Subject: Robot arm for our milling cells

Hello,

We build milling cells for pattern shops and boat builders, and sell them through dealers. Their customers cut moulds in tooling board that are too large for an ordinary machine table. We need a six-axis industrial robot arm that stands on the floor and carries a milling spindle. We expect to take 1,200 a year.

The arm should reach 2,033 mm to the wrist centre and carry 30 kg, with the load's centre up to 150 mm in front of the tool flange. It must serve work all round it, so the first axis has to turn at least 180° either way. The three main axes should reach 110°/s and the three wrist axes 220°/s. The cutter must tilt 100° either way. Repeatability should be ±0.1 mm.

The spindle gives 8 kW and runs at 24,000 rpm. Other tools must fit too, so please keep to the ISO 9409-1-100-6-M8 flange. Our cabinet supplies 400 V and drives the motors, and the cell has cooling water at 3 l/min. All lines come in at the back of the foot.

Dealers set the arm down with a one-tonne hoist, so it must stay under 800 kg with its spindle. It stands on our steel floor plate, 900 x 900 mm, with M20 anchors. The halls run from 5 to 40 °C and are full of fine dust.

A dealer's fitter must be able to change the wrist on site, and to set every axis back to zero without measuring equipment.

The arm should cost us no more than €25,000 to make, without cabinet and spindle.

Regards,
Purchasing, milling cells

---

**What the shoulder has to hold**

The reach is split into 350 mm from the first axis to the shoulder, 960 mm of link arm and a forearm of 722 mm, offset by 30 mm. That gives 350 + 960 + 723 = 2,033 mm.

The worst static case is the arm stretched out level with 30 kg on it. The load's centre is 170 + 150 = 320 mm from the wrist centre, so A5, and A4 with the wrist bent, must hold 30 × 9.81 × 0.32 = 94 N m. At the elbow the same load asks 30 × 9.81 × 1.04 = 306 N m, before the wrist's own weight. The shoulder is the tight one: I estimate 2,740 N m with everything far out, still to be measured.

**Motors behind the elbow, not in the wrist**

Motors in the wrist would need no long shafts. But three 6 kg motors moved there from behind the elbow travel about 1.07 m outward, which adds 18 × 9.81 × 1.07 = 190 N m at the shoulder. The A2 drive has only about 110 N m to spare. So the three wrist motors stand in a row on the arm's rear plate, and two tubes and a shaft run forward inside each other.

**One motor size for three heavy axes**

A1, A2 and A3 share one servomotor of 20 N m at standstill. At A2 it works through a 185 to 1 cycloidal reducer: 20 × 185 × 0.78 = 2,890 N m, and the drive is rated at 2,850 N m. A spring or gas balancer would allow a smaller motor, but it adds a mechanism, its pivots and a second main motor size. The cost aim decides against it. The price is a margin of about 4%.

At 126°/s the A2 motor turns 126 / 6 × 185 = 3,885 rpm. A3 has 156 to 1 and is rated at 1,600 N m, far above its load. A1 lifts nothing and is rated at 2,600 N m. The wrist axes share a 3 N m motor and 80 to 1 strain wave units, rated at 165 N m for A4 and 153 N m for A5 and A6. The reducers have their own main bearings, so the only joint that needs another is A5, with a thin ball bearing on its far side.

**A link arm held on one side**

A yoke round the shoulder would need a second bearing and a second leg. I bolt the link arm to one side of the A2 reducer and bring the forearm back over the robot's centre plane. Forearm, wrist and load, about 170 kg, then act 198 mm beside the reducer's output face: 170 × 9.81 × 0.198 = 330 N m of tilt, which its two main bearings carry.

The link arm is a closed box with 14 mm walls. Near the elbow it is 234 mm high and 106 mm wide. A3's peak of 4,000 N m puts about 8 MPa into it, where A356-T6 bears roughly 60 in fatigue, so stiffness sets the section, not strength.

**More than one turn at the foot**

A fixed stop cannot allow 180° each way, because stop and dog have width. A dog under the A1 reducer therefore drags a slide along a groove in the base, until the slide meets a polyurethane buffer at 187°. The controller stops at 185°.

Lines looped round the outside of the column would gather dust and catch on the work. Instead A1 has a hollow reducer with a fixed tube of 70 mm bore through it. About 1.4 m of free cable takes the twist: 185 / 1.4 = 132° a metre. A gear pair of 105 to 24 teeth sets the A1 motor beside the tube.

**Three drives through one neck**

The outer tube turns A4. The middle tube and the inner shaft each end in a mitre gear pair in the fork, and belts in one cheek take both drives to the bend axis. The motors' 9 N m peak pulls a belt with 9 / 0.0255 = 350 N. The motor pulleys therefore sit close to the motor flanges, and the A6 motor stands back on a 64 mm spacer to make room.

The arm is aluminium and the shafts are steel. If the motors warm the arm to 60 °C, it outgrows them by 700 × 40 × 0.000011 = 0.3 mm. So the shafts are located only in the wrist: the rear bearing has 1 mm to slide, and the A6 coupling gives 0.5 mm either way.

**Castings for 1,200 a year**

Column, link arm, arm, hood, fork and swing housing are sand-cast in A356, heat-treated to T6 and milled on their seats. Iron would weigh about 2.6 times as much at the same walls, and each kilogram at the elbow costs A2 9.4 N m. Only the base is ductile iron, because its weight stands on the floor.

Welded steel would need many fitted plates for these hollow shapes. Steel dies for castings of this size are hard to pay off at this volume, and the hollows need sand cores anyway. The process asks for draft of about 1.5° on patterns and 0.75° in core boxes, and thick places need feeding. Round parts are turned, flat caps and the hose's bracket are laser-cut, and motors, reducers, belts, mitre gears and bearings are bought.

The foot has pads on all four sides, with eight M20 anchors. A2's peak of 6,700 N m alone loads a pair 686 mm from its partner with 6,700 / 0.686 / 2 = 4.9 kN an anchor. The rear pad reaches further out, from under the connector box.

**Lines to a moving cutter**

Sixteen lines start from a clamp in the base. Corrugated hoses cross the shoulder and elbow. Each is fixed at one end and has a swivel on the joint's axis at the other, so the hose itself is never twisted. The spindle's cable and water hoses leave the arm's side through a bracket and guide ring, and run in a free loop to a swivel on the spindle. Water at 3 l/min takes away about 1.1 kW with a rise of 1,100 / (0.05 × 4,190) = 5 K.

**Getting it together, and the wrist off again**

The A1 reducer is screwed under the column, and the column is lowered onto the base by two M20 eye bolts that stay in it. A2, the link arm and the forearm follow, then neck, fork and hand. The motor plate goes on after these, with its belt motors slid inward so that the belts can be laid on, and then the A6 motor and the hood.

The wrist comes off as a unit with its shafts. The fitter removes the spindle, the hood, the A6 motor and its spacer, and draws two pulleys. He then turns A4 from screw to screw and reaches twelve M8 through a channel under the fork. A bolt ring outside the neck would be quicker, but it needs a wider flange just where the dress pack passes.

For zeroing, an 8 mm pin drops through two holes in line at A1, A2, A3 and A5, and a 4 mm blade fits notches at A4 and A6.

**Check against the brief**

- Reach: met, 2,033 mm.
- Payload 30 kg at 150 mm: met at the wrist, where A5's 153 N m leave 59 for the hand's own weight, and at the elbow: even with all 140 kg of forearm and wrist at the wrist centre, it carries 306 + 992 = 1,298 of 1,600 N m. At the shoulder it isn't shown, as 4% is too little to rest on an estimate. The moment must be summed from weighed parts and then tested; above 2,850 N m, the forearm must lose weight or A2 needs a stronger drive. Equipment on the arm's two top pads uses up that margin.
- First axis: met, ±185°.
- Speeds: met by the drives' ratings, with 126°/s on the slowest main axis and 245°/s on the slowest wrist axis.
- Tilt of 100°: missed for constant work with the spindle. The axis itself turns ±119°, but beyond about 60° the spindle's hose can bend tighter than three diameters, so programs should not cycle there. Before release a new way for the free loop between guide ring and spindle has to be worked out and tried, so that it keeps three diameters up to 100° either way and does not catch on the work.
- Repeatability: to be tested.
- Spindle and flange: met, 8 kW at 24,000 rpm on ISO 9409-1-100-6-M8.
- Mass: met, 687 kg with the spindle.
- Floor plate: met, the foot takes 802 x 744 mm.
- Supply: met for 400 V and water, with 400 V motors, and all connectors and water couplings on a plate at the back of the base. The brakes and the resolver board also need 24 V from the cabinet, 6.5 A in all. The brief doesn't mention it, so this stays open until the buyer confirms it.
- Temperature and dust: to be tested.
- Wrist change and zeroing on site: provided for; the time for a wrist change is to be tested.
- Cost: not costed; quotes for all parts but the spindle, and the cost of assembly, must be added up against the €25,000 before release. Two motor sizes, no balancer, sand castings and laser-cut caps serve it.

Two more weak spots are still open. With the spindle on, the controller must keep the sum of A4 and A6 within ±180°, or the hose winds up; the buyer has to be asked whether the cabinet can enforce that. And A5 has no buffer: the hand meets the fork at about 120°, so after a crash at full speed the A5 unit must be replaced. The motor's brake holds the spindle only through that unit, so a broken one can drop it on someone. A5 therefore needs a buffer at each end before release, and its limit of ±119° must come in to make room for them, though not below the 100° of the brief. Two things have to be worked out for them. They must give far enough that the motor's turning mass, geared 80 to 1, doesn't load the A5 unit above its peak of 395 N m. And they need a place to bear, because the fork's wall that the hand meets is only about 10 mm thick, with the gears' oil behind it. The model has neither these buffers nor a better loop of hose.

design.py (build123d, millimetres) builds the pieces and their assembly, and ends with product, the parts list, where each made piece names the folder of its shop programs. Part 1 of 5:

FILE: design.py
"""Six-axis floor robot, 30 kg payload, 2033 reach, with a milling spindle.

Each link is drawn in its own frame: X forward along the link, Z up, +Y toward the side on which the
shoulder and elbow motors stand. The link arm lies on the -Y side.
"""
from functools import cache
from math import acos, asin, atan2, cos, degrees, hypot, pi, radians, sin, sqrt, tan
from typing import NamedTuple

from build123d import *


# ---------------------------------------------------------------- axes and pose
SHOULDER_X, SHOULDER_Z = 350, 750
LINK_LENGTH, ELBOW_OFFSET, FOREARM, FLANGE_X = 960, 30, 722, 170
POSE = {"A1": 0, "A2": -66.3, "A3": 119, "A4": 0, "A5": 20, "A6": 0}
TRAVEL = {"A1": (-185, 185), "A2": (-135, 35), "A3": (-120, 158), "A4": (-350, 350), "A5": (-119, 119), "A6": (-350, 350)}
DRAFT, CORE_DRAFT = tan(radians(1.5)), tan(radians(0.75))  # of a pattern, and of a core box
SLIP, PRESS, TIGHT, GRIP = 0.04, 0.05, 0.01, 0.03  # on the diameter: off a pilot, on a press fit, on a bearing seat, off the bore of a keyed hub
FREE = 0.02  # more play for a pilot whose seat is too large for the boring head, and is milled
SEAM = (3, 1.5)  # width and depth of a cast seam
EDGE_BREAK, SHEET_BREAK = 0.4, 0.25  # on the milled and the laser-cut edges that a hand meets
RAMP_ANGLE = 20  # of the lead-in that an O-ring passes, to ISO 3601-2

# Zeroing. A pin drops into two reamed holes in line at A1 = 0, A2 = -90, A3 = 105 and A5 = 0; a blade slides into two notches at A4 = 0 and A6 = 0
ZERO_PIN, ZERO_DEPTH, ZERO_BLADE, NOTCH_DEPTH, A3_ZERO = 8, 12, 4, 2, 105

# ---------------------------------------------------------------- screws: ISO coarse pitch, clearance hole, head, key
PITCH = {3: 0.5, 4: 0.7, 5: 0.8, 6: 1, 8: 1.25, 10: 1.5, 12: 1.75, 16: 2, 20: 2.5}
CLEAR = {3: 3.4, 4: 4.5, 5: 5.5, 6: 6.6, 8: 9, 10: 11, 12: 13.5, 16: 17.5}
HEAD = {3: 5.5, 4: 7, 5: 8.5, 6: 10, 8: 13, 10: 16, 12: 18, 16: 24}
SOCKET = {3: 2.5, 4: 3, 5: 4, 6: 5, 8: 6, 10: 8, 12: 10, 16: 14}
TAP_DRILL = {3: 2.5, 4: 3.3, 5: 4.2, 6: 5, 8: 6.8, 10: 8.5, 12: 10.2, 16: 14, 20: 17.5}


class Holes(NamedTuple):
    """Holes in a face whose Z points out of the metal."""
    face: Plane
    spots: list
    d: float
    depth: float
    kind: str = "through"  # through, blind, tapped, tapped through, reamed
    sink: tuple = ()  # counterbore: diameter, depth
    cone: float = 0  # countersink of 90 degrees: diameter
    drilled: float = 0  # depth of an oil way that goes on behind a thread


class Slots(NamedTuple):
    """Slots along the X of a face whose Z points out of the metal. Each runs between the centres of its round ends."""
    face: Plane
    start: float
    end: float
    width: float
    depth: float
    spots: list = [(0, 0)]


class Seat(NamedTuple):
    """A stepped bore in a face whose Z points out of the metal."""
    face: Plane
    steps: list  # diameter, depth
    lead: float = 1  # chamfer at the mouth
    ramp: float = 0  # depth of a lead-in for an O-ring, in place of that chamfer


class Cycloid(NamedTuple):
    """Cycloidal reducer. Its flange seats on z = 0, and its output face looks up."""
    flange: float
    thick: float
    body: float
    depth: float
    high: float
    output: float
    bore: float
    case_screws: tuple  # pitch circle, number, thread
    output_screws: tuple


class StrainWave(NamedTuple):
    """Hollow strain wave unit. Its flange seats on z = 0, and its output face looks up."""
    flange: float
    thick: float
    body: float
    depth: float
    high: float
    output: float
    bore: float
    input_end: float
    input_z: float
    case_screws: tuple
    output_screws: tuple
    input_screws: tuple


class Servo(NamedTuple):
    """Servomotor. Its flange seats on z = 0, the shaft points down, and the plugs stand on its +Y side."""
    square: float
    length: float
    notch: float
    pilot: float
    screw_circle: float
    screw: int
    flange: float
    shaft: float
    shaft_length: float
    key: tuple  # width, height over the shaft
    bearing: tuple
    stator: tuple  # bore and outside of the laminations
    plug_y: float
    plugs: tuple  # power and resolver: x, diameter, mouth z, elbow z
    seal: tuple = ()  # keeps a reducer's oil out


class Turned(NamedTuple):
    """A round piece along Z: diameters and the heights at which they end, outside and inside."""
    start: float
    outside: list
    inside: list = []
    edge: float = 0.5
    grooves: list = []  # for circlips and O-rings: diameter, from, width


class Spur(NamedTuple):
    teeth: int
    width: float


class Key(NamedTuple):
    """The section of a parallel key, the depth of its seat in the shaft, and that of its way in the hub."""
    width: float
    high: float
    sunk: float
    room: float


class Buffer(NamedTuple):
    """A block of polyurethane that lies along a circle about its axis."""
    r: float
    length: float
    width: float
    high: float


def facing(way, x=0, y=0, z=0):
    """The face through a point that looks along an axis."""
    axis = Vector(*[float(way[0] + "1") * (way[1] == name) for name in "XYZ"])
    return Plane((x, y, z), (0, 1, 0) if way[1] == "X" else (1, 0, 0), axis)


def polar(radius, angle):
    return radius * cos(radians(angle)), radius * sin(radians(angle))


def ring(circle, count, start=0):
    return [polar(circle / 2, start + k * 360 / count) for k in range(count)]


def square(half):
    return [(x, y) for x in (-half, half) for y in (-half, half)]


def mirrored(half):
    """An outline from its half above the first axis."""
    return half + [(p[0], -p[1], *p[2:]) for p in reversed(half) if p[1]]


# ---------------------------------------------------------------- bought drives
A1_UNIT = Cycloid(440, 30, 380, 35, 85, 340, 92, (410, 16, 12), (290, 12, 16))
A2_UNIT = Cycloid(325, 38, 284, 50, 88, 253, 44, (305, 16, 12), (196, 12, 16))
A3_UNIT = Cycloid(238, 28, 202, 38, 66, 180, 22, (220, 16, 10), (140, 12, 12))
A4_UNIT = StrainWave(175, 14, 140, 40, 30, 118, 46, 64, -48, (158, 12, 6), (88, 12, 6), (55, 6, 4))
HAND_UNIT = StrainWave(147, 11, 115, 32.5, 25, 97, 36, 54, -39.5, (132, 12, 5), (72, 12, 5), (45, 6, 4))
A1_RATIO, A2_RATIO, A3_RATIO, WRIST_RATIO = 35.6, 185, 156, 80
# A1 to A3 and the two rooms of mitre gears run in ISO VG 150 gear oil. Each has a filler and a drain, and sealant on its flanges. The strain wave units are greased and sealed
OIL_PLUG, DRAIN_PLUG = 12, 16
OUTPUT_PIN, OUTPUT_PIN_HEAD, OUTPUT_PIN_DEPTH = 12, 10, 15  # a diamond pin clocks the link arm on each of its reducers
WASHERS = {12: (13, 24, 2.5), 16: (17, 30, 3)}  # ISO 7089, 300 HV: they spread the output screws' load on the link arm
MAIN_MOTOR = Servo(143, 236, 24, 130, 165, 10, 14, 24, 50, (8, 3), (30, 62, 16), (84, 128), 98, ((-10, 26, 50, 118), (14, 18, 176, 218)), (30, 40, 4))
WRIST_MOTOR = Servo(100, 165, 17, 95, 115, 8, 10, 19, 40, (6, 2.5), (20, 47, 14), (50.4, 84), 63, ((-14, 22, 55, 105), (14, 16, 105, 148)))
MOTOR_PILOT, MOTOR_SEAT, MOTOR_O_RING = 3.5, 5, (126, 2)  # the O-ring is squeezed between the pilot and the floor of its seat
HUB_D, HUB_SCREW = 40, (6, 8)  # each hub on a motor's shaft has a key, and a set screw opposite

# ---------------------------------------------------------------- end stops, which the axes meet a margin beyond the controller's limits
STOP_MARGIN, BUFFER_SCREW_BACK, BUFFER_GRIP, LUG_LENGTH = 2, 25, 17, 40  # a cast lug backs each buffer
A1_BUFFER, A2_BUFFER, A3_BUFFER = Buffer(252, 100, 50, 40), Buffer(184, 100, 32, 44), Buffer(172, 70, 50, 44)
# A1 turns more than once round, so its dog drags a slide along a greased groove until that meets a buffer.
# The groove guides all of the slide's arc, so only a friction over 1 could lock it; the heads of two screws keep it from lifting.
A1_DOG_R, A1_DOG_THICK, A1_DOG_WING, A1_DOG_TOOTH, A1_DOG_ANGLE = 191, 25.4, (20, 56), (49, 22), 11.25  # depth and half width; it stands between two case screws
SLIDE_R, SLIDE_THICK, SLIDE_HALF, SLIDE_FINGER = (224, 266), 25.4, 51.5, (199, 6)  # the finger's radius and half angle
TONGUE_R, TONGUE_HIGH = (226, 264), 10  # milled under the slide
FINGER_FILLET, FINGER_RUN_OUT = 6, 3  # at the finger's root: radius, and the angle after which the slide's arc begins
TRACK_R, TRACK_Z, TRACK_HALF, GROOVE_DEPTH, GROOVE_PLAY = (214, 300), 270, 55, 7, 0.4
GUIDE_R, GUIDE_HALF, GUIDE = 275, 16, (16, 20, 12, 18)  # ISO 7379 shoulder screws: shoulder, thread
A2_LUG_R, A2_LUG_Y, A2_LUG_ANGLE, A2_LUG_HALF = (168, 202), -116, 35, 32  # cast on the link arm
# At full speed the forearm and its motor bring 450 J, which squeeze an A3 buffer by 22 with 41 kN: 78 MPa in the link arm's lug, 48 in the arm's.
A3_LUG_R, A3_LUG_Y, A3_LUG_HALF, A3_STOP_ANGLE = (140, 200), -103, 20, sum(TRAVEL["A3"]) / 2

# ---------------------------------------------------------------- base
FOOT_R, FOOT_EDGE, DRUM_R, BASE_TOP, BASE_WALL = 365, 8, 307, 410, 12
FOOT_CONE = [(318, 56), (311, 66), (DRUM_R, 80)]
DRUM_TOP_R = 301  # draft
BAND_Z, BAND_R = 380, 298
PAD_END, PAD_HALF, PAD_HIGH, PAD_GAP = 372, 116, 42, 52
ANCHOR_R, ANCHOR_HALF, ANCHOR_HOLE, FOOT_PIN_R, FOOT_PIN = 343, 80, 22, 347, 16
ANCHOR_SEAT = (40, 2)  # spot face for the ISO 7089 washer of an M20 anchor
FOOT_PIN_SEAT = (26, 12)  # the pin holes are counterbored in the slope of the foot: diameter, and height of the floor
REAR_PAD_END, REAR_PAD_HALF, REAR_ANCHOR_X = -430, 104, -405  # the rear pad reaches out from under the connector box
DECK_Z, DECK_TOP, DECK_BOSS, DECK_RIBS, DECK_RIB = 245, 267, 188, 6, 14
A1_SEAT_Z = 360
A1_OUTPUT_Z = A1_SEAT_Z - A1_UNIT.high
BOX_X, BOX_HALF, BOX_LOW, BOX_TOP, BOX_SPLIT, BOX_RIM = -356, 170, 52, 292, 182, 20
TUBE_D, TUBE_BORE, TUBE_TOP, TUBE_GROOVE = 80, 70, 462, (76.2, 286, 4)
PILOT = 6  # depth of the pilots that centre the reducers' outputs
DRAIN_R, DRAIN_ANGLE, DRAIN_Z, DRAIN_PORT, DRAIN_O_RING = 148, 300, 252, 10, (12, 2.5)  # the A1 oil leaves through the carrier and the deck
STAR_R, STAR_ANGLE, STAR_Z, STAR_D, STAR_THICK = 215, 120, 110, 70, 20  # the harness is clamped in one of the deck's ribs
A1_ZERO, BASE_EARTH = polar(288, 270), polar(110, 210)
HOIST_SCREWS = (180, 3, 12)  # in the deck, for three DIN 580 eye bolts that hoist the bare base

# ---------------------------------------------------------------- column
DISC_R, DISC_Z, DISC_TOP = 361, 415, 442
SHOULDER_R, SHOULDER_BACK, BAY_R, COLUMN_WALL = 222, -160, 156, 14
SHOULDER_FACE_Y, SHOULDER_SLANT, SHOULDER_SEAM_Y = 142, 11, -133
SEAM_R = 226  # the drum steps up at its seam, where two cores meet
TUB = [(430, -240, 308, -154, 192, 2.15), (540, -290, 360, -155, 186, 2.4), (660, -345, 380, -156, 182, 2.8),
       (790, -372, 390, -156, 181, 3), (920, -380, 400, -156, 181, 3)]  # z, x from and to, y from and to, fullness
TUB_TOP = [(215, 903), (-85, 757), (-400, 657)]
LIP = 25
LIP_PLAN = [(215, 168), (60, 190, 300), (-120, 198, 300), (-290, 186, 60), (-378, 70, 90), (-378, -60, 90), (-280, -172, 90), (60, -172, 60), (110, -150), (215, -150)]
RIB, RIB_SLOPE = 13, 14
LOWER_RIB = ((296, 612), [(0, 140), (-60, 222, 120), (-200, 282, 220), (-420, 240, 200), (-590, 130, 100), (-590, -90, 100), (-450, -190, 150), (-230, -190, 80), (-170, -140), (0, -140)])
UPPER_RIB = ((180, 712), [(0, 165), (-120, 232, 300), (-330, 246, 400), (-500, 196, 60), (-560, 60, 100), (-560, -70, 100), (-430, -190, 150), (-130, -190, 80), (-80, -140), (0, -140)])
REAR_WEB, REAR_WEB_Y = [(-170, 436), (-380, 436), (-380, 530), (-348, 600), (-348, 662), (-170, 700)], (140, -104)
FRONT_WEB = [(280, 436), (360, 436), (392, 560), (280, 560)]
STRUT_FOOT, STRUT_SLOPE, STRUT = 246, 29, 16  # its underside runs into the drum
STRUT_PLAN = [(-30, 216), (190, 128), (236, 110), (236, -152), (-30, -152)]
STRUT_FILL, STRUT_FILL_Y = [(326, 496), (385, 531), (340, 531)], (-45, 75)  # where tub, strut and drum would leave a feather of sand
FEED_PAD, FEED_PAD_HALF = [(250, 430), (400, 430), (400, 550), (330, 550)], 30  # inside the tub: the way by which a riser feeds the drum
FACE_POCKET = [(247, 898), (160, 852), (247, 860)]
A1_RING_R, GEAR_ROOM_R, GEAR_ROOM_TOP, A1_MOTOR_Z = 226, 186, 428, 456
A1_MODULE, A1_PINION, A1_WHEEL = 2, Spur(24, 24), Spur(105, 22)
A1_MOTOR_X = -A1_MODULE * (A1_PINION.teeth + A1_WHEEL.teeth) / 2
A1_PAD = [(-203, -74, 10), (58, -74, 24), (58, 74, 24), (-203, 74, 10)]
A1_INPUT_Z, A1_INPUT_D, A1_INPUT_SCREWS = 400, 130, (111, 6, 6)
A2_SEAT_Y, A2_MOTOR_Y, BULKHEAD = -110, -4, 20
A2_OUTPUT_Y = A2_SEAT_Y - A2_UNIT.high
A2_ZERO_Y = -145
BAY_WINDOW, WINDOW_D = (50, 800), 64  # y, z
# The robot is hoisted by two DIN 580 M20 eye bolts in the tub, 1200 kg each, with ropes from a spreader on both sides of the arm.
# Folded to A2 = -135 and A3 = 155, it has its centre of mass between them and 100 lower
EYE_BOLTS, EYE_SEAT_Z, EYE_LEDGE = [(32, 128), (32, -103)], 750, (23, 42)  # half width and depth of the ledge under each; the rings turn clear of the wall
EYE_THREAD, EYE_COLLAR, EYE_RING, EYE_HIGH = (20, 30), (40, 14), (40, 72), 71
TUB_WINDOW, HOSE_D, HOSE_BORE, HOSE_HOLE = (20, -165, 600), 54, 47, 54  # the harness crosses shoulder and elbow in corrugated hoses NW 48
HOSE_FLANGE, FLANGE_THICK, HOSE_SOCKET, SOCKET_WALL, CLAMP_DEPTH = (34, 26), 6, 18, 4, 20  # each is locked in a bolted flange: its half width and half hole pitch
SWIVEL_THREAD, SWIVEL_BODY, SWIVEL_SEAT = (63, 10), (76, 36), 10  # and in a swivel on the joint's axis, so that it is never twisted: diameters and lengths

# ---------------------------------------------------------------- link arm
LINK_PARTING, LINK_WALL, LINK_EDGE = -220, 14, 20
BEAM = [(0, 166, -212, -326), (130, 166, -210, -336), (270, 161, -207, -360), (420, 148, -202, -358), (570, 135, -197, -335),
        (700, 123, -188, -304), (800, 117, -168, -274), (900, 116, -156, -246)]  # x, half width, inner and outer y
SKIRT_R, SKIRT_Y, SKIRT_END, HUB_R, HUB_END = 227, -165, -231, 176, -340
HEAD_R, HEAD_Y, HEAD_END, HEAD_BOSS = 144, -150, -252, -260
A2_WEB, A3_WEB, A2_WELL, A3_WELL, CAP_RIM = 30, 24, 236, 176, 30
A2_RELIEF, A3_RELIEF, RELIEF_DEPTH = 150, 100, 5
LINK_CLAMP = (135, -276, 0)
EAR_Y, EAR_END = -200, -236
EAR = [(100, -64), (120, -84, 10), (110, -122, 12), (54, -152), (44, -214, 44), (-30, -208, 20), (-34, -120)]
BRACKET = [(80, -123, 4), (96, -140, 4), (56, -158, 8), (60, -204, 4), (30, -199, 8), (-28, -206, 4), (-28, -146, 4), (32, -145, 60)]
BRACKET_THICK, GAUGE_AT, GAUGE_D, GAUGE_BORE, GAUGE_HIGH = 24, (8, -173), 52, 28, 22
GAUGE_SPIGOT = (20, 16)  # the bright fitting guides the zeroing pin of A3 into the lug between the arm's buffers

# ---------------------------------------------------------------- arm and hood
ARM_REAR, ARM_NOSE, NOSE_R, CONE_X, ARM_REAR_R, ARM_SIDE, ARM_WALL = -230, 314, 107, 235, 197, 80, 10
SCALLOP, ARM_BLEND, PAD_BLEND = [(20, ARM_SIDE), (140, 86), (262, NOSE_R + 1)], 20, 6
ELBOW_R, ELBOW_FROM, ELBOW_TO, COLLAR_R, COLLAR_Y = 160, 8, -98, 133, -146
A3_SEAT_Y, A3_WALL_Y, SIDE_PAD_Y, MOTOR_PAD, A3_MOTOR_TURN = -105, -46, 85, 26, 5
A3_OUTPUT_Y = A3_SEAT_Y - A3_UNIT.high
LOAD_PADS, LOAD_PAD, LOAD_PAD_THICK, LOAD_PAD_HOLES = [(109, 151), (-156, 214)], (17, 39), 23, 25  # x and top; half axes
PLATE_THICK, MOTOR_PITCH = 16, 107.5
ELBOW_WALL, FEED_WEB = 16, 20  # the ways by which risers feed the rim of the elbow drum, and the bosses of the motor plate's pins
PLATE_PIN, PLATE_PIN_HEAD, PLATE_PIN_DEPTH = 8, 6, 12  # a round pin locates the motor plate, and a diamond pin clocks it
MOTOR_SLIDE, NUT_BAR = (2, 1), (102, 18, 6.35)  # the outer motors slide in to take their belts, and out to tension them
BELT_POCKET = (62, 3)  # width and floor of the A5 belt's way through the plate
A6_SPACER, SPACER_BORE, SPACER_SPIGOT, SPACER_WINDOW = 64, 80, 3, 28  # the A6 motor stands back, so that the belts run close to the flanges of the other two
CLAMP_D, CLAMP_SLIT, CLAMP_SCREW, CLAMP_AT = 44, 1.5, (5, 16), (15, 6)  # a clamping hub, and where its screw's head bears
CLAMP_HUB, COUPLING_LENGTH = 16, 50
# The warm arm grows more than its steel shafts, so each is located only in the wrist: the A4 tube's rear bearing slides in its seat, and the A6 coupling has a disc that gives
BEARING_FLOAT, COUPLING_GAP, COUPLING_DISC, COUPLING_BOLTS = 1, 3, (25, 0.6), (34, 4, 7)  # the disc's bore and thickness; its bolts' circle, number and washers
PLATE_X = ARM_REAR - PLATE_THICK
SPIDER_X, SPIDER_THICK, SPIDER_R, NOSE_RING, NOSE_PILOT = -210, 20, 42, 30, 130
# The wrist comes off as a unit, with its shafts. The A6 motor and its spacer are taken off, and the two middle pulleys drawn out of their belts by their threads.
# A4 is then turned from screw to screw of the neck: a key reaches each along a channel under the fork, and through the flange of the A4 unit
NECK_SCREWS, NECK_START, NECK_GRIP, NECK_KEY_HOLE, KEY_CHANNEL, FORK_WALL = (160, 12, 8), 15, 65, 8, 16, 10
HOOD_SCREWS = mirrored([(-130, 141), (-200, 152)])
PLATE_SCREWS = mirrored([(-52, 176), (52, 176), (-68, 55), (68, 55)])
ARM_INLET, ARM_OUTLET, ARM_OUTLET_D = (246, -110, 32), (250, -105, -58), 32  # for the harness, and for the spindle's lines
ARM_EYE, ARM_EYE_D, ARM_EYE_THICK = (-100, -44, 105), 36, 14  # holds the wrist motors' leads off the drive shafts
A3_LEAD_HOLE, LEAD_HOLE, LEAD_SLIT = 40, 15, 10  # the A3 plugs pass their hole; the wrist motors' leads are laid in from the plate's edge
SLIT_FLARE = 0.5  # chamfer at the mouth of each slit, which spares the lead's sheath
A3_OIL_Y, A3_OIL_ANGLES = -66, (255, 315)
# The spindle's dress pack: a corrugated hose NW 29 runs from a bolted elbow through a guide ring on a bracket, and in a free loop to a swivel on the spindle.
# The loop lets it wind half a turn round the wrist either way at any A5, so the controller keeps A4 + A6 within 180 degrees while this tool is on
TOOL_HOSE_D, TOOL_HOSE_BORE, TOOL_FLANGE, TOOL_BEND, TOOL_SWIVEL = 34.5, 29, (29, 23), 54, 48
DRESS_THICK, GUIDE_X, GUIDE_RING, GUIDE_PITCH = 4.76, 165, (38, 52, 24), 20  # the ring's bore, outside and length
DRESS_LOOP = [(-155, 180, 110), (65, 325, -40)]  # along and out from the middle of its span, and heading
HOOD_AXIS_Y, HOOD_R, HOOD_TIP_R, HOOD_TIP, HOOD_CREASE, HOOD_END, HOOD_WALL = 40, 237, 180, -83, -397, -497, 9
HOOD_WINDOW = [(SIDE_PAD_Y - 5, -292, 42), (290, -368, 66)]  # y, apex, radius
HOOD_WINDOW_ANGLE, HOOD_RELIEF_R, HOOD_BEVEL, HOOD_BRIDGE = 26.5, 142, 19, 16

# ---------------------------------------------------------------- wrist; x from the wrist centre unless it says arm
NECK_STEP, NECK_END, NECK_R = 393, 445, 97  # on the arm
FORK_BACK, FORK_HALF, NEAR_OUT, NEAR_IN, FAR_IN, FAR_OUT = -264, 92, 140, 99, -92, -121
FORK_PLAN = [(100, NEAR_OUT), (-160, NEAR_OUT), (FORK_BACK, 89), (FORK_BACK, -101), (-243, FAR_OUT), (100, FAR_OUT)]
FORK_TIP = [(20, FORK_HALF), (65, 75), (92, 28), (93, 0)]
CROTCH = [(-122, 0), (-123, 45), (-157, FORK_HALF)]
CROTCH_CORNER = (47, 23)  # chamfer on the belt side: along x and y
A4_OUTPUT_X, FORK_BOSS_R = -280, 66
A4_SEAT_X = FOREARM + A4_OUTPUT_X - A4_UNIT.high  # on the arm
A5_CROSS_X, A6_CROSS_X = -225, -160
GEAR_PLAN = [(-255, -88, 6), (-170, -88, 6), (-170, -60), (-132, -60, 6), (-132, 88, 6), (-170, 88), (-170, 120, 6), (-255, 78, 6)]
GEAR_SIDE = [(-132, 0), (-132, 40), (-164, 81), (-256, 81)]
POCKET_R, POCKET_RIM, POCKET_FLOOR, COVER_Y, COVER_TOP, COVER_WALL = 43, 14, -104, -125, -151, 5
COVER_SPOT_FACE = (10, 2)  # under each of the belt cover's screws
SLEEVE_D, SLEEVE_END, SLEEVE_COLLAR, SLEEVE_BOSS_Y = 55, -40, (61, 3), -46
SLEEVE_SEAT = (56, 14)  # only this step of a sleeve is pressed; its nose is ground to g6, and slides into the fork or the hand's bearing
PIVOT_SLEEVE_SEAT, PIVOT_SLEEVE_COLLAR, PIVOT_SLEEVE_SCREWS, PIVOT_ABUTMENT = 68, 73, (58, 4, 5), 42  # the sleeve on the bend axis is wider, for the 6005 that takes both belts' pull
NECK_RELIEF = (-272, 103)  # the belt pocket's pad is cast clear of the neck: x, radius
FORK_OIL, HAND_OIL, A5_ZERO = [(-235, 45), (-185, 45)], [(103, -2), (103, 22)], (-62, -66)  # on the undersides: x, y and radius, y; on the belt side: x, z
CAP_D, CAP_HIGH, CAP_BORE, CAP_FLOOR, CAP_DEPTH, CAP_O_RING = 92, 5, 86, 119, 10, (82, 2)
CAP_RAMP, CAP_PLAY = 2.5, 0.15  # a ramp leads the cap's O-ring into the fork, where it centres the cap
PILOT_FLANGE, CAP_BOSS, CAP_STUD, STUD_DEPTH = (84, 3), 50, (8, 25), 12  # the A5 output screws hold the pilot, and the cap is screwed onto its stud with a strap wrench
SWING = [(46, -88), (48, -28), (103, -25, 4), (103, 35), (99, 36), (99, 59), (88, 60), (88, 96)]  # radius, y
HAND_R, HAND_END, SWING_WALL, HAND_SEAM_X = 84, 152, 13, 137
A5_SEAT_Y, A6_SEAT_X = NEAR_IN - HAND_UNIT.high, HAND_END - HAND_UNIT.high
BEVEL_MODULE, BEVEL_TEETH, BEVEL_FACE, BEVEL_BACK, BEVEL_TOE = 2, 24, 10, 40, 18
BELT_PITCH, BELT_WIDTH, PULLEY_TEETH, PULLEY_WIDTH = 5, 10, 32, 14  # AT5
PITCH_R = PULLEY_TEETH * BELT_PITCH / (2 * pi)
A6_PULLEY_Y, A5_PULLEY_Y = -109, -127
IDLERS, IDLER_OFF, THROW, IDLER_COLLAR = [(-112, -1), (-88, 1)], 7.6, 5, (23, 4)  # x and side for A5 and A6; half a turn of the eccentric lifts the belt by two throws
A5_PULLEY_X = PLATE_X + 5  # on the arm
A4_PULLEY_X = A5_PULLEY_X + CLAMP_HUB  # 350 N of belt pull bend the motors' shafts with 4 and 10 N m
PULLER_SCREWS, SLEEVE_SCREWS = (41, 4, 3), (46, 4, 5)  # threads for a puller, in the two middle pulleys and in each bearing sleeve
A4_TUBE, A5_TUBE, A6_SHAFT, BUSH_D = (35, 27), (25, 16), 15, 19
JOURNAL, SHIM = A6_SHAFT - SLIP, 1  # where a shaft runs in a bush; a shim behind each mitre gear sets its backlash
SLEEVE_SEAL, A4_SEAL, TUBE_SEAL, HAND_SEAL = (25, 35, 7), (25, 46, 7), (15, 21, 3), (55, 68, 8)  # lip seals keep the gears' oil from the belts
SEAL_TRACK = 8  # under each lip, at least this length of a drive shaft is induction-hardened, and then ground
FLAT_KEY, PIVOT_KEY, KEY_LENGTH, LONG_KEY = Key(5, 3, 1.9, 1.2), Key(4, 4, 2.5, 1.8), 12, 20  # DIN 6885-3, and DIN 6885-1 on the pivot shaft
BEARINGS = {"6005": (25, 47, 12), "6007": (35, 62, 14), "6205": (25, 52, 15), "6802": (15, 24, 5), "6805": (25, 37, 7), "6811": (55, 72, 9), "63804": (20, 32, 10)}
TUBE_NEEDLES, PIVOT_NEEDLES, THRUST = (22, 28, 20), (13, 19, 12), (15, 28, 9)  # HK2220-2RS and HK1312 take the belts' pull, 51102 the thrust of the A6 gear
NEEDLE_SEAL = (*PIVOT_NEEDLES[:2], 3)  # one on each side of the HK1312 keeps its grease in for life
PIVOT_SEAT, PIVOT_SCREW, END_WASHER = 12, (4, 12), (4.5, 20, 3)  # the pivot shaft slides into its hub, and a screw clamps it against its shoulder

# ---------------------------------------------------------------- tool
FLANGE_D, FLANGE_PILOT, FLANGE_RECESS, FLANGE_SCREWS, FLANGE_PIN = 142, 125, 63, (100, 6, 8), 8  # ISO 9409-1-100-6-M8
FLANGE_PIN_ANGLE, FLANGE_PIN_HEAD, FLANGE_PIN_DEPTH = 45, 6, 8  # a diamond pin clocks the adapter
ADAPTER_D, ADAPTER_COLLAR, COLLAR_X, SPINDLE_X, SPIGOT_X, SPIGOT_D = 154, 174, 196, 205, 186, 130
SPINDLE_D, SPINDLE_END, NUT_X, NUT_END, CUTTER_D, TOOL_X = 146, 448, 486, 532, 12, 578
SPINDLE_FLANGE, SPINDLE_SCREWS = (172, 8), (162, 8, 6)  # the spindle is bolted under the adapter's collar
SPINDLE_PIN, SPINDLE_PIN_HEAD, SPINDLE_PIN_DEPTH, SPINDLE_PIN_ANGLE = 6, 4, 5, 45  # a diamond pin clocks it
SPINDLE_TURN, TERMINAL_X, TERMINAL_R, TERMINAL_HALF, FITTING_LEAN = 213, (340, 415), 125, 25, 25  # its box for power and coolant lies behind it, with a swivel that leans away from the cutter and leaves the hose room to bend past the fork
SLAB_AT, SLAB, RIDGE_X, RIDGE_TOP = (-1128, 39, 0), (427, 1441, 72), 211.5, 84


# ================================================================ features
def corners(points):
    """The lines and arcs round an outline of (x, y) or (x, y, corner radius): for each corner its start, middle and end."""
    result = []
    for k, p in enumerate(points):
        here = Vector(*p[:2])
        if len(p) == 2:
            result.append((here, here, here))
            continue
        back, ahead = [(Vector(*points[(k + s) % len(points)][:2]) - here).normalized() for s in (-1, 1)]
        half = acos(back.dot(ahead)) / 2
        reach = p[2] / tan(half)
        result.append((here + back * reach, here + (back + ahead).normalized() * (p[2] / sin(half) - p[2]), here + ahead * reach))
    return result


def outline(points, on=Plane.XY):
    edges, spots = [], [[on.from_local_coords(p) for p in corner] for corner in corners(points)]
    for (start, middle, end), following in zip(spots, spots[1:] + spots[:1]):
        if (end - start).length > 1e-6:
            edges.append(Edge.make_three_point_arc(start, middle, end))
        if (following[0] - end).length > 1e-6:
            edges.append(Edge.make_line(end, following[0]))
    return Face(Wire(edges))


def oblong(x0, x1, y0, y1, r=0):
    return [(x, y, r)[:3 if r else 2] for x, y in ((x0, y0), (x1, y0), (x1, y1), (x0, y1))]


def stadium(x0, x1, r):
    return oblong(x0 - r, x1 + r, -r, r, r)


def bow(r, start, end):
    """An arc about the origin, as part of an outline."""
    return [polar(r, start), (*polar(r / cos(radians(end - start) / 2), (start + end) / 2), r), polar(r, end)]


def sector(inner, outer, half):
    return bow(outer, -half, half) + bow(inner, half, -half)


def pad(points, on, length, mode=Mode.ADD):
    extrude(outline(points, on), amount=length, dir=on.z_dir, mode=mode)


def spin(profile, on=Plane.XY, mode=Mode.ADD):
    """Revolves an outline of (radius, height) about the Z of a face."""
    revolve(outline(profile, Plane(on.origin, on.x_dir, -on.y_dir)), Axis(on.origin, on.z_dir), mode=mode)


def post(on, r, length, mode=Mode.ADD, taper=0, bore=0):
    spin([(bore, 0), (r, 0), (r - taper * abs(length), length), (bore, length)], on, mode)


def boss(face, half, depth):
    """A square pad that widens away from its face."""
    extrude(outline(oblong(-half, half, -half, half, 8), face), amount=depth, dir=-face.z_dir, taper=-2)


def moved(face, x=0, y=0, z=0):
    return Plane(face.from_local_coords((x, y, z)), face.x_dir, face.z_dir)


def swung(face, angle):
    """The face, turned about its own Z."""
    return Plane(face.origin, face.from_local_coords(polar(1, angle)) - face.origin, face.z_dir)


def radial(face, r, angle, z=0):
    """Looks away from the Z of a face, at a radius and an angle; its X runs along that Z."""
    return Plane(face.from_local_coords((*polar(r, angle), z)), face.z_dir, swung(face, angle).x_dir)


def seam(on, r, z):
    spin([(r - SEAM[1], z), (r + SEAM[1], z - SEAM[0]), (r + SEAM[1], z + SEAM[0])], on, Mode.SUBTRACT)


def slot(*groups):
    for slots in groups:
        for spot in slots.spots:
            pad(stadium(slots.start, slots.end, slots.width / 2), moved(slots.face, *spot), -slots.depth, Mode.SUBTRACT)


def drill(*groups):
    tools = []
    for holes in groups:
        r, top = holes.d / 2, 0
        profile = [(0, 0)]
        if holes.sink:
            top = -holes.sink[1]
            profile += [(holes.sink[0] / 2, 0), (holes.sink[0] / 2, top)]
        profile += [(holes.cone / 2, top), (r, top + r - holes.cone / 2)] if holes.cone else [(r, top)]
        profile.append((r, -holes.depth))
        if holes.kind in ("tapped", "reamed"):
            core = TAP_DRILL[holes.d] / 2 if holes.kind == "tapped" else r - 0.1
            profile += [(core, -holes.depth), (core, -drilled_depth(holes))]
        profile.append((0, profile[-1][1]))
        tool = Solid.revolve(outline(profile, Plane.XZ), 360, Axis.Z)
        tools += [moved(holes.face, *spot).location * tool for spot in holes.spots]
    if tools:
        add(tools, mode=Mode.SUBTRACT)


def drilled_depth(holes):
    return holes.drilled or holes.depth + {"tapped": 2.5 * PITCH.get(holes.d, 0), "reamed": 1}.get(holes.kind, 0)


def bore(*seats):
    for seat in seats:
        r, lead = seat.steps[0][0] / 2, seat.ramp * tan(radians(RAMP_ANGLE)) or seat.lead
        profile, top = [(0, 0), *[(r + lead, 0)] * bool(lead)], -(seat.ramp or lead)
        for d, depth in seat.steps:
            profile += [(d / 2, top), (d / 2, -depth)]
            top = -depth
        spin(profile + [(0, top)], seat.face, Mode.SUBTRACT)


def tapped(face, screws, depth, start=0, kind="tapped"):
    return Holes(face, ring(*screws[:2], start), screws[2], depth, kind)


def passing(face, screws, depth, start=0, sink=(), cone=0):
    return Holes(face, ring(*screws[:2], start), CLEAR[screws[2]], depth, "through", sink, cone)


def zero_hole(face, spot=(0, 0), through=0, depth=ZERO_DEPTH):
    return Holes(face, [spot], ZERO_PIN, through or depth, "reamed through" if through else "reamed")


def zero_notch(face, inner, outer, depth=NOTCH_DEPTH):
    """On the underside, in a face whose X points across the arm and whose Y points up."""
    return Slots(swung(face, -90), inner, outer, ZERO_BLADE, depth)


def stop_end(r, half, buffer):
    """The angle at which a stop ends, if it lies flat on a buffer whose middle stands at `half`."""
    return half - degrees(asin(buffer.length / 2 / r))


def stop_plan(radii, half, buffer):
    """The outline of a stop between two such buffers."""
    near, far = [stop_end(r, half, buffer) for r in radii]
    return bow(radii[1], -far, far) + bow(radii[0], near, -near)


def buffer_seats(face, buffer, low, high):
    """Under the two buffers whose middles stand at these angles. X points to the lug behind each."""
    return [swung(moved(face, *polar(buffer.r, angle)), angle + way * 90) for angle, way in ((low, -1), (high, 1))]


def buffer_lugs(seats, buffer):
    """Leaves the lugs standing in a room."""
    for seat in seats:
        pad(oblong(buffer.length / 2, buffer.length / 2 + LUG_LENGTH, -buffer.width / 2 - 10, buffer.width / 2 + 10), seat, buffer.high - 4, Mode.SUBTRACT)


def buffer_holes(face, seats, buffer):
    return Holes(face, [tuple(face.to_local_coords(seat.from_local_coords((buffer.length / 2 - BUFFER_SCREW_BACK, 0))))[:2] for seat in seats], 8, 15, "tapped")


def hub_hole(outside, shaft, z):
    """For the set screw of a hub, on its +X side."""
    return Holes(facing("+X", outside / 2, 0, z), [(0, 0)], HUB_SCREW[0], (outside - shaft) / 2 + 1, "tapped through")


def contour(start, steps, edge, outside=True):
    """(radius, height) along one side of a turned piece, with every outer corner chamfered."""
    points, way = [], 1 if outside else -1
    for k, (d, end) in enumerate(steps):
        for z, along, other in ((start, 1, k - 1), (end, -1, k + 1)):
            step = way * (d - steps[other][0]) / 2 if 0 <= other < len(steps) else 2 * edge
            cut = min(edge, step / 2) if d and step > 0 else 0
            points += ([(d / 2 - way * cut, z), (d / 2, z + along * cut)] if cut else [(d / 2, z)])[::along]
        start = end
    return points


def turn(piece):
    end = piece.outside[-1][1]
    spin(contour(piece.start, piece.outside, piece.edge) + contour(piece.start, piece.inside or [(0, end)], min(piece.edge, 1), False)[::-1])
    for d, z, width in piece.grooves:
        post(Plane.XY.offset(z), d, width, Mode.SUBTRACT, bore=d / 2)


def key_for(shaft):
    return PIVOT_KEY if shaft == PIVOT_SEAT else FLAT_KEY


def keyseat(*seats):
    """Seats for keys on the +X side of a shaft: its diameter there, and the key's middle and length."""
    for d, z, length in seats:
        key = key_for(d)
        pad(stadium(z - (length - key.width) / 2, z + (length - key.width) / 2, key.width / 2), Plane((d / 2 - key.sunk, 0, 0), (0, 0, 1), (1, 0, 0)), 5, Mode.SUBTRACT)


def keyway(d, width=FLAT_KEY.width, room=FLAT_KEY.room, way=1):
    """A keyway right through a hub, on its +X side."""
    pad(oblong(*sorted((0, way * (d / 2 + room))), -width / 2, width / 2), Plane.XY.offset(-1000), 2000, Mode.SUBTRACT)


# ================================================================ base
BOX_FACE = facing("-X", BOX_X)
BOX_ROOMS = [(BOX_LOW + BOX_RIM, BOX_SPLIT - BOX_RIM), (BOX_SPLIT + BOX_RIM, BOX_TOP - BOX_RIM)]
BOX_SCREWS = [[(y, -z) for y in (10 - BOX_HALF, 0, BOX_HALF - 10) for z in (low - 10, high + 10)] for low, high in BOX_ROOMS]
DECK = facing("+Z", z=A1_OUTPUT_Z + PILOT)
BASE_SEAT = Seat(DECK, [(A1_UNIT.output + FREE, PILOT), (TUBE_D, A1_OUTPUT_Z + PILOT - DECK_Z)])
DECK_FLOOR, TRACK = facing("+Z", z=DECK_TOP), swung(facing("+Z", z=TRACK_Z), A1_DOG_ANGLE + 180)
TRACK_TOP, GROOVE_R = TRACK.offset(GROOVE_DEPTH), (TONGUE_R[0] - GROOVE_PLAY, TONGUE_R[1] + GROOVE_PLAY)
DOG_TOUCH = 180 - SLIDE_FINGER[1] - degrees(atan2(A1_DOG_TOOTH[1], A1_DOG_R + A1_DOG_THICK / 2))  # the turn of A1 at which the dog takes the slide along
SLIDE_TRAVEL = round(TRAVEL["A1"][1] + STOP_MARGIN - DOG_TOUCH, 1)
A1_BUFFERS = buffer_seats(swung(DECK_FLOOR, A1_DOG_ANGLE + 180), A1_BUFFER, -SLIDE_HALF - SLIDE_TRAVEL, SLIDE_HALF + SLIDE_TRAVEL)
DRAIN_FACE = radial(Plane.XY, DRUM_R - 2, DRAIN_ANGLE, DRAIN_Z)
STAR_FACE = Plane((*polar(STAR_R, STAR_ANGLE), STAR_Z), (*polar(1, STAR_ANGLE), 0), (*polar(1, STAR_ANGLE - 90), 0))
BASE_HOLES = {
    "anchors": Holes(facing("+Z", z=PAD_HIGH), mirrored([(ANCHOR_R, ANCHOR_HALF), (ANCHOR_HALF, ANCHOR_R), (-ANCHOR_HALF, ANCHOR_R), (REAR_ANCHOR_X, ANCHOR_HALF)]), ANCHOR_HOLE, PAD_HIGH,
                     sink=ANCHOR_SEAT, cone=ANCHOR_HOLE + 1),
    "foot pins": Holes(facing("-Z"), [(0, FOOT_PIN_R), (0, -FOOT_PIN_R)], FOOT_PIN, PAD_HIGH, "reamed through"),
    "pin seats": Holes(facing("+Z", z=PAD_HIGH), [(0, FOOT_PIN_R), (0, -FOOT_PIN_R)], FOOT_PIN_SEAT[0], PAD_HIGH - FOOT_PIN_SEAT[1], "blind"),
    "reducer": passing(facing("-Z", z=DECK_Z), A1_UNIT.output_screws, A1_OUTPUT_Z - DECK_Z, 15, sink=(28, 2)),
    "earth": Holes(facing("-Z", z=DECK_Z), [BASE_EARTH], 6, 15, "tapped", sink=(18, 1)),
    "oil port": Holes(facing("+Z", z=A1_OUTPUT_Z), [polar(DRAIN_R, DRAIN_ANGLE)], DRAIN_PORT, A1_OUTPUT_Z - DRAIN_Z, "blind", sink=(DRAIN_O_RING[0] + 2 * DRAIN_O_RING[1], 0.8 * DRAIN_O_RING[1])),
    "drain": Holes(DRAIN_FACE, [(0, 0)], DRAIN_PLUG, DRAIN_PLUG + 6, "tapped", drilled=DRUM_R - DRAIN_R + 4),
    "guides": Holes(TRACK_TOP, [polar(GUIDE_R, side * GUIDE_HALF) for side in (-1, 1)], GUIDE[2], GUIDE[3] + 3, "tapped", sink=(GUIDE[0] + 1, 0.5)),
    "hoist": tapped(facing("+Z", z=A1_OUTPUT_Z), HOIST_SCREWS, 21),
    "buffers": buffer_holes(DECK_FLOOR, A1_BUFFERS, A1_BUFFER),
    "zero": zero_hole(facing("+Z", z=BASE_TOP), A1_ZERO),
    "connector plate": Holes(BOX_FACE, BOX_SCREWS[0], 6, 12, "tapped"),
    "board cover": Holes(BOX_FACE, BOX_SCREWS[1], 6, 12, "tapped")}


@cache
def base_outside():
    with BuildPart() as body:
        spin([(0, 0), (FOOT_R, 0), (FOOT_R - DRAFT * FOOT_EDGE, FOOT_EDGE), *FOOT_CONE, (DRUM_TOP_R, BAND_Z), (BAND_R, BAND_Z), (BAND_R - DRAFT * (BASE_TOP - BAND_Z), BASE_TOP), (0, BASE_TOP)])
        for plan in (oblong(0, PAD_END, -PAD_HALF, PAD_HALF), oblong(REAR_PAD_END, 0, -REAR_PAD_HALF, REAR_PAD_HALF),
                     oblong(-PAD_HALF, -PAD_GAP, -PAD_END, PAD_END), oblong(PAD_GAP, PAD_HALF, -PAD_END, PAD_END)):
            extrude(outline(plan), amount=PAD_HIGH, dir=(0, 0, 1), taper=1.5)
        extrude(outline(oblong(-PAD_HALF, PAD_HALF, -PAD_END, PAD_END)), amount=FOOT_EDGE, dir=(0, 0, 1), taper=1.5)  # a sill joins the two pads of each side
        extrude(outline(oblong(BOX_X, -200, -BOX_HALF - 5, BOX_HALF + 5), Plane.XY.offset(BOX_LOW)), amount=BOX_TOP - BOX_LOW, dir=(0, 0, 1))
        pad(oblong(BOX_X, -200, 4 - REAR_PAD_HALF, REAR_PAD_HALF - 4), Plane.XY.offset(PAD_HIGH), BOX_LOW - PAD_HIGH)
    return body.part

@cache
def base_room():
    """The hollows under and over the deck, and the two boxes that open into the lower one."""
    inner = DRUM_R - BASE_WALL
    with BuildPart() as room:
        spin([(0, 0), (inner + 32, 0), (inner + 31, 14), (inner, 62, 30), (inner - 3, DECK_Z, 10), (0, DECK_Z)])
        for k in range(DECK_RIBS):  # ribs under the deck
            side = Plane.XZ.rotated((0, 0, 360 * k / DECK_RIBS)).offset(-DECK_RIB / 2)
            pad([(TUBE_D, DECK_Z + 1), (TUBE_D + 4, DECK_Z - 20), (DRUM_R, DECK_Z - (120 if k != 3 else 45)), (DRUM_R, DECK_Z + 1)], side, DECK_RIB, Mode.SUBTRACT)
        eye = STAR_D / 2 + 12
        pad([(-eye, -eye, eye), (DRUM_R - STAR_R, -eye), (DRUM_R - STAR_R, 2 * eye), (-eye, 2 * eye)], moved(STAR_FACE, z=-STAR_THICK / 2), STAR_THICK, Mode.SUBTRACT)
        post(moved(STAR_FACE, z=-STAR_THICK / 2), STAR_D / 2, STAR_THICK)
        core = TUBE_D / 2 - 4
        spin([(0, DECK_Z - 1), (core, DECK_Z - 1), (core, DECK.origin.Z), (DECK_BOSS, DECK.origin.Z), (DECK_BOSS + 10, DECK_TOP, 6),
              (inner - 4, DECK_TOP, 10), (DRUM_TOP_R - BASE_WALL, BASE_TOP), (0, BASE_TOP)])
        pad(sector(*TRACK_R, TRACK_HALF), TRACK_TOP, DECK_TOP - TRACK_TOP.origin.Z, Mode.SUBTRACT)
        pad(sector(*GROOVE_R, TRACK_HALF + 1), TRACK, GROOVE_DEPTH)
        buffer_lugs(A1_BUFFERS, A1_BUFFER)
        post(DRAIN_FACE, DRAIN_PLUG - 2, DRAIN_R - DRUM_R - 14, Mode.SUBTRACT)
        post(facing("+Z", *A1_ZERO, BASE_TOP), 13, -24, Mode.SUBTRACT)
        half = BOX_HALF - BOX_RIM
        pad(oblong(-half, half, -BOX_ROOMS[0][1], -BOX_ROOMS[0][0], 12), BOX_FACE, -125, Mode.ADD)
        pad(oblong(-half, half, -BOX_ROOMS[1][1], -BOX_ROOMS[1][0], 12), BOX_FACE, -42, Mode.ADD)
        for side in (-1, 1):  # ways for the resolver cables
            pad(oblong(*sorted((side * 16, side * half)), 8 - DECK_Z, -BOX_ROOMS[1][0], 12), moved(BOX_FACE, z=-30), -95, Mode.ADD)
    return room.part


def make_base():
    with BuildPart() as base:
        add(base_outside())
        add(base_room(), mode=Mode.SUBTRACT)
        bore(BASE_SEAT)
        drill(*BASE_HOLES.values())
    return base.part


# ================================================================ column
A2_AXIS = facing("-Y", SHOULDER_X, 0, SHOULDER_Z)
A1_SEAT, A1_MOTOR_FACE = facing("-Z", z=A1_SEAT_Z), facing("+Z", A1_MOTOR_X, 0, A1_MOTOR_Z)
A2_SEAT, A2_MOTOR_FACE = moved(A2_AXIS, z=-A2_SEAT_Y), facing("+Y", SHOULDER_X, A2_MOTOR_Y, SHOULDER_Z)
MOTOR_SCREWS = (MAIN_MOTOR.screw_circle, 4, MAIN_MOTOR.screw)
A2_BUFFERS = buffer_seats(swung(A2_SEAT, A2_LUG_ANGLE), A2_BUFFER, -TRAVEL["A2"][1] - STOP_MARGIN - A2_LUG_HALF, -TRAVEL["A2"][0] + STOP_MARGIN + A2_LUG_HALF)
TUB_FACE = facing("-Y", *TUB_WINDOW)
A1_SEAL = (TUBE_D, 100, 10)
COLUMN_SEATS = {
    "A1 reducer": Seat(A1_SEAT, [(A1_UNIT.body + FREE, A1_UNIT.depth + 2)]),
    "A1 motor": Seat(A1_MOTOR_FACE, [(MAIN_MOTOR.pilot + FREE, MOTOR_SEAT)]),
    "A1 seal": Seat(facing("+Z", z=A1_MOTOR_Z), [(A1_SEAL[1], A1_SEAL[2])]),
    "A2 reducer": Seat(A2_SEAT, [(A2_UNIT.body + FREE, A2_UNIT.depth + 2)]),
    "A2 motor": Seat(A2_MOTOR_FACE, [(MAIN_MOTOR.pilot + FREE, MOTOR_SEAT)]),
    "hose": Seat(TUB_FACE, [(HOSE_HOLE, 36)])}
COLUMN_HOLES = {
    "A1 reducer": tapped(A1_SEAT, A1_UNIT.case_screws, 26),
    "A1 motor": tapped(A1_MOTOR_FACE, MOTOR_SCREWS, 19, 45),
    "A2 reducer": tapped(A2_SEAT, A2_UNIT.case_screws, 26),
    "A2 motor": tapped(A2_MOTOR_FACE, MOTOR_SCREWS, 19, 45),
    "A1 oil": Holes(facing("+Z", z=A1_MOTOR_Z), [(30, 58), (30, -58)], OIL_PLUG, A1_MOTOR_Z - GEAR_ROOM_TOP, "tapped through"),
    "A2 oil": Holes(A2_MOTOR_FACE, [(0, 86), (0, -86)], OIL_PLUG, BULKHEAD + 8, "tapped through"),
    "hose": Holes(TUB_FACE, square(HOSE_FLANGE[1]), 5, 12, "tapped"),
    "buffers": buffer_holes(A2_SEAT, A2_BUFFERS, A2_BUFFER),
    "A1 zero": zero_hole(facing("+Z", z=DISC_TOP), A1_ZERO, DISC_TOP - DISC_Z),
    "eye bolts": Holes(facing("+Z", z=EYE_SEAT_Z + 2), EYE_BOLTS, EYE_THREAD[0], EYE_THREAD[1] + 6, "tapped", sink=(EYE_COLLAR[0] + 1, 2)),
    "A2 zero": zero_hole(radial(A2_AXIS, SEAM_R, A2_LUG_ANGLE + 90, -A2_ZERO_Y), through=COLUMN_WALL + 7)}


def oval(z, x0, x1, y0, y1, n, inset=0):
    """A level section of the tub; n = 2 is an ellipse, and more is fuller."""
    bent = lambda v: abs(v) ** (2 / n) * (1 if v > 0 else -1)
    points = [((x0 + x1) / 2 + ((x1 - x0) / 2 - inset) * bent(u), (y0 + y1) / 2 + ((y1 - y0) / 2 - inset) * bent(v), z) for u, v in ring(2, 16, 11.25)]
    return Face(Wire([Edge.make_spline(points, periodic=True, parameters=list(range(17)))]))


def sloped(x, z, angle):
    return Plane((x, 0, z), (cos(radians(angle)), 0, sin(radians(angle))), (-sin(radians(angle)), 0, cos(radians(angle))))


def shoulder_face(inset=0):
    return Plane((SHOULDER_X, SHOULDER_FACE_Y - inset, SHOULDER_Z), z_dir=(sin(radians(SHOULDER_SLANT)), cos(radians(SHOULDER_SLANT)), 0))


def drum_cone(more, mode):
    """The drum's outside, so much larger. It slims from its seam to its face"""
    post(moved(A2_AXIS, z=400), SHOULDER_R + more + 400 * CORE_DRAFT, -800, mode, CORE_DRAFT)


@cache
def column_outside():
    across = facing("-Y", y=400)
    with BuildPart() as lip:
        pad(TUB_TOP + [(x, z - LIP) for x, z in reversed(TUB_TOP)], across, 800)
        pad(LIP_PLAN, Plane.XY.offset(DISC_Z), 600, Mode.INTERSECT)
    with BuildPart() as tub:
        loft([oval(*row) for row in TUB])
        pad([(x, z - LIP / 2) for x, z in TUB_TOP] + [(-400, 1000), (420, 1000), (420, 890)], across, 800, Mode.SUBTRACT)
        add(lip.part)
        drum_cone(-5, Mode.SUBTRACT)
    with BuildPart() as drum:
        for r, end in ((SEAM_R, SHOULDER_BACK), (SHOULDER_R - CORE_DRAFT * SHOULDER_SEAM_Y, 240)):
            post(moved(A2_AXIS, z=-SHOULDER_SEAM_Y), r, SHOULDER_SEAM_Y - end, taper=CORE_DRAFT)
        with BuildPart():  # over the strut the step runs on into the tub
            post(A2_AXIS, SEAM_R - CORE_DRAFT * SHOULDER_SEAM_Y, -SHOULDER_SEAM_Y, taper=CORE_DRAFT)
            pad(oblong(0, STRUT_FILL[1][0] - 5, 0, SHOULDER_Z - 60), facing("-Y"), -SHOULDER_BACK, Mode.INTERSECT)
        split(bisect_by=shoulder_face(), keep=Keep.BOTTOM)
        pad(FACE_POCKET, facing("-Y", y=SHOULDER_FACE_Y + 60), 50, Mode.SUBTRACT)
    with BuildPart() as body:
        post(Plane.XY.offset(DISC_Z), DISC_R, DISC_TOP - DISC_Z)
        post(Plane.XY.offset(A1_SEAT_Z), A1_RING_R, DISC_Z - A1_SEAT_Z, taper=-DRAFT)
        add(tub.part)
        add(drum.part)
        boss(TUB_FACE, HOSE_FLANGE[0], 20)
        for (x, z), plan in (LOWER_RIB, UPPER_RIB):
            with BuildPart():  # a rib slims from the middle to both sides
                middle = sloped(x, z, RIB_SLOPE).offset(-RIB / 2)
                pad(plan, middle.offset(RIB), -2 * RIB)
                pad(mirrored([(y, RIB / 2 + CORE_DRAFT * (200 - abs(y))) for y in (-300, 0, 300)]), Plane(middle.origin, middle.y_dir, middle.x_dir).offset(10), -700, Mode.INTERSECT)
        for y in REAR_WEB_Y:
            pad(REAR_WEB, facing("-Y", y=y), COLUMN_WALL)
        pad(FRONT_WEB, facing("-Y", y=RIB / 2), RIB)
        pad(STRUT_FILL, facing("-Y", y=STRUT_FILL_Y[1]), STRUT_FILL_Y[1] - STRUT_FILL_Y[0])
        with BuildPart():
            pad(STRUT_PLAN, sloped(STRUT_FOOT, DISC_TOP, STRUT_SLOPE), STRUT)
            split(bisect_by=Plane.XY.offset(DISC_TOP - 4))
    return body.part


@cache
def column_rooms():
    """The gear room, the tub over it, the window from there to the motor bay, that bay, and the ring-shaped hollow of the drum with the room of the A2 reducer."""
    with BuildPart() as gears:
        spin([(0, A1_SEAT_Z), (GEAR_ROOM_R, A1_SEAT_Z), (GEAR_ROOM_R - 1, GEAR_ROOM_TOP, 8), (0, GEAR_ROOM_TOP)])
        for x, r in ((0, TUBE_D / 2 + 5), (A1_MOTOR_X, 40)):
            post(facing("+Z", x, 0, DISC_Z), r, 60, taper=CORE_DRAFT)
    with BuildPart() as window:
        post(facing("+X", 90, *BAY_WINDOW), WINDOW_D / 2, 140)
    with BuildPart() as tub:
        loft([oval(*row, COLUMN_WALL) for row in TUB])
        split(bisect_by=Plane.XY.offset(DISC_TOP + 2))
        drum_cone(1, Mode.SUBTRACT)
        pad(oblong(160, 500, -300, 300), Plane.XY.offset(SHOULDER_Z), 300, Mode.SUBTRACT)
        pad(A1_PAD, Plane.XY.offset(DISC_TOP), A1_MOTOR_Z - DISC_TOP, Mode.SUBTRACT)
        pad(FEED_PAD, facing("-Y", y=FEED_PAD_HALF), 2 * FEED_PAD_HALF, Mode.SUBTRACT)
        reach, depth = EYE_LEDGE
        for x, y in EYE_BOLTS:
            ledge = [(-reach, 2), (-reach, -depth, 10), (2 * reach, -depth - 2 * reach), (2 * reach, 2)]
            pad([(y + u * y / abs(y), EYE_SEAT_Z + v, *r) for u, v, *r in ledge], facing("+X", x - reach), 2 * reach, Mode.SUBTRACT)
        half = MAIN_MOTOR.square / 2 + 3.5
        pad(oblong(-half, half, -half, half, 11), A1_MOTOR_FACE, 40)
        post(TUB_FACE, HOSE_HOLE / 2 - 3, -50)
    wall, seat, face, core = BAY_R + COLUMN_WALL, -A2_SEAT_Y, -A2_MOTOR_Y, A2_UNIT.body / 2 - 4
    with BuildPart() as bay:
        spin([(0, -220), (BAY_R + 1, -220), (BAY_R - 2, face + 4, 6), (104, face + 4), (100, face), (0, face)], A2_AXIS)
    with BuildPart() as drum:
        spin([(wall + 310 * CORE_DRAFT, -200), (SHOULDER_R - COLUMN_WALL - 360 * CORE_DRAFT, -200), (SHOULDER_R - COLUMN_WALL, -SHOULDER_BACK), (0, -SHOULDER_BACK), (0, seat), (wall, seat)], A2_AXIS)
        split(bisect_by=shoulder_face(26), keep=Keep.BOTTOM)
        for k in range(6):  # ribs between the two walls
            pad(mirrored([(-depth, RIB / 2 - 1.5 + CORE_DRAFT * depth) for depth in (0, 320)]), radial(A2_SEAT, BAY_R, -15 - 60 * k), SHOULDER_R - BAY_R, Mode.SUBTRACT)
        for floor in A2_BUFFERS:  # floors under the buffers
            pad(oblong(-A2_BUFFER.length / 2, A2_BUFFER.length / 2 + LUG_LENGTH, -50, 50), floor, -22, Mode.SUBTRACT)
        buffer_lugs(A2_BUFFERS, A2_BUFFER)
        spin([(0, face - 25), (44, face - 25), (46, face + BULKHEAD + 8), (core - 1, face + BULKHEAD + 8, 8), (core, seat + 5), (0, seat + 5)], A2_AXIS)
    return gears.part, tub.part, window.part, bay.part, drum.part


def make_column():
    with BuildPart() as column:
        add(column_outside())
        add(column_rooms(), mode=Mode.SUBTRACT)
        bore(*COLUMN_SEATS.values())
        drill(*COLUMN_HOLES.values())
    return column.part


# ================================================================ link arm
LINK_A2, LINK_A3 = facing("-Y"), facing("-Y", LINK_LENGTH)
A2_CAP_SCREWS, A3_CAP_SCREWS = (A2_WELL + CAP_RIM / 2 + 3, 6, 6), (A3_WELL + CAP_RIM / 2 + 3, 6, 6)
A2_LUG_FACE, A3_LUG_FACE = swung(moved(LINK_A2, z=-A2_LUG_Y), A2_LUG_ANGLE), swung(moved(LINK_A3, z=-A3_LUG_Y), 180)
BRACKET_SCREWS = [(34, -180), (-18, -184)]
GATE_FLAT = facing("-X", 3 - SKIRT_R)  # where the gate is milled off
LINK_SEATS = {
    "A2 output": Seat(facing("+Y", 0, A2_OUTPUT_Y + PILOT), [(A2_UNIT.output + FREE, PILOT)]),
    "A3 output": Seat(facing("+Y", LINK_LENGTH, A3_OUTPUT_Y + PILOT), [(A3_UNIT.output + FREE, PILOT)])}
LINK_HOLES = {
    "A2 output": passing(moved(LINK_A2, z=A2_WEB + 2 - A2_OUTPUT_Y), A2_UNIT.output_screws, A2_WEB + 2, 15, sink=(WASHERS[16][1] + 1, 2)),
    "A3 output": passing(moved(LINK_A3, z=A3_WEB + 2 - A3_OUTPUT_Y), A3_UNIT.output_screws, A3_WEB + 2, 15, sink=(WASHERS[12][1] + 1, 2)),
    **{f"{name} pin": Holes(facing("+Y", x, y), [(u.output_screws[0] / 2, 0)], OUTPUT_PIN, OUTPUT_PIN_DEPTH, "reamed")
       for name, x, y, u in (("A2", 0, A2_OUTPUT_Y, A2_UNIT), ("A3", LINK_LENGTH, A3_OUTPUT_Y, A3_UNIT))},
    **{f"{name} vents": passing(facing("+Y", x, y - RELIEF_DEPTH), (relief - 30, 4, 6), web - RELIEF_DEPTH + 2)  # they also hold the casting on the mill
       for name, x, y, relief, web in (("A2", 0, A2_OUTPUT_Y, A2_RELIEF, A2_WEB), ("A3", LINK_LENGTH, A3_OUTPUT_Y, A3_RELIEF, A3_WEB))},
    "shoulder cap": tapped(moved(LINK_A2, z=-HUB_END), A2_CAP_SCREWS, 12, 30),
    "elbow cap": tapped(moved(LINK_A3, z=-HEAD_BOSS), A3_CAP_SCREWS, 12, 30),
    "earth": Holes(moved(LINK_A2, z=A2_WEB + 2 - A2_OUTPUT_Y), [(-30, 0)], 6, 14, "tapped"),
    "bracket": Holes(moved(LINK_A3, z=-EAR_END), BRACKET_SCREWS, CLEAR[6], EAR_Y - EAR_END, sink=(11, 7)),
    "zeroing pin": Holes(moved(LINK_A3, z=-EAR_END), [GAUGE_AT], CLEAR[10], EAR_Y - EAR_END),
    "A2 zero": zero_hole(radial(LINK_A2, A2_LUG_R[1] + 1, A2_LUG_ANGLE, -A2_ZERO_Y))}


def a2_lug(mode):
    extrude(outline(stop_plan(A2_LUG_R, A2_LUG_HALF, A2_BUFFER), A2_LUG_FACE), amount=A2_LUG_Y - LINK_PARTING, dir=(0, -1, 0), taper=-1.2, mode=mode)


def beam_section(x, half, inner, outer, wall=0):
    half, inner, outer = half - wall, inner - wall, outer + wall
    side = [(inner, half - DRAFT * abs(inner - LINK_PARTING), 5 if wall else 3), (LINK_PARTING, half), (outer, half - DRAFT * (LINK_PARTING - outer), LINK_EDGE - wall)]
    return outline(mirrored([side[0], side[2]] if wall else side), facing("+X", x))
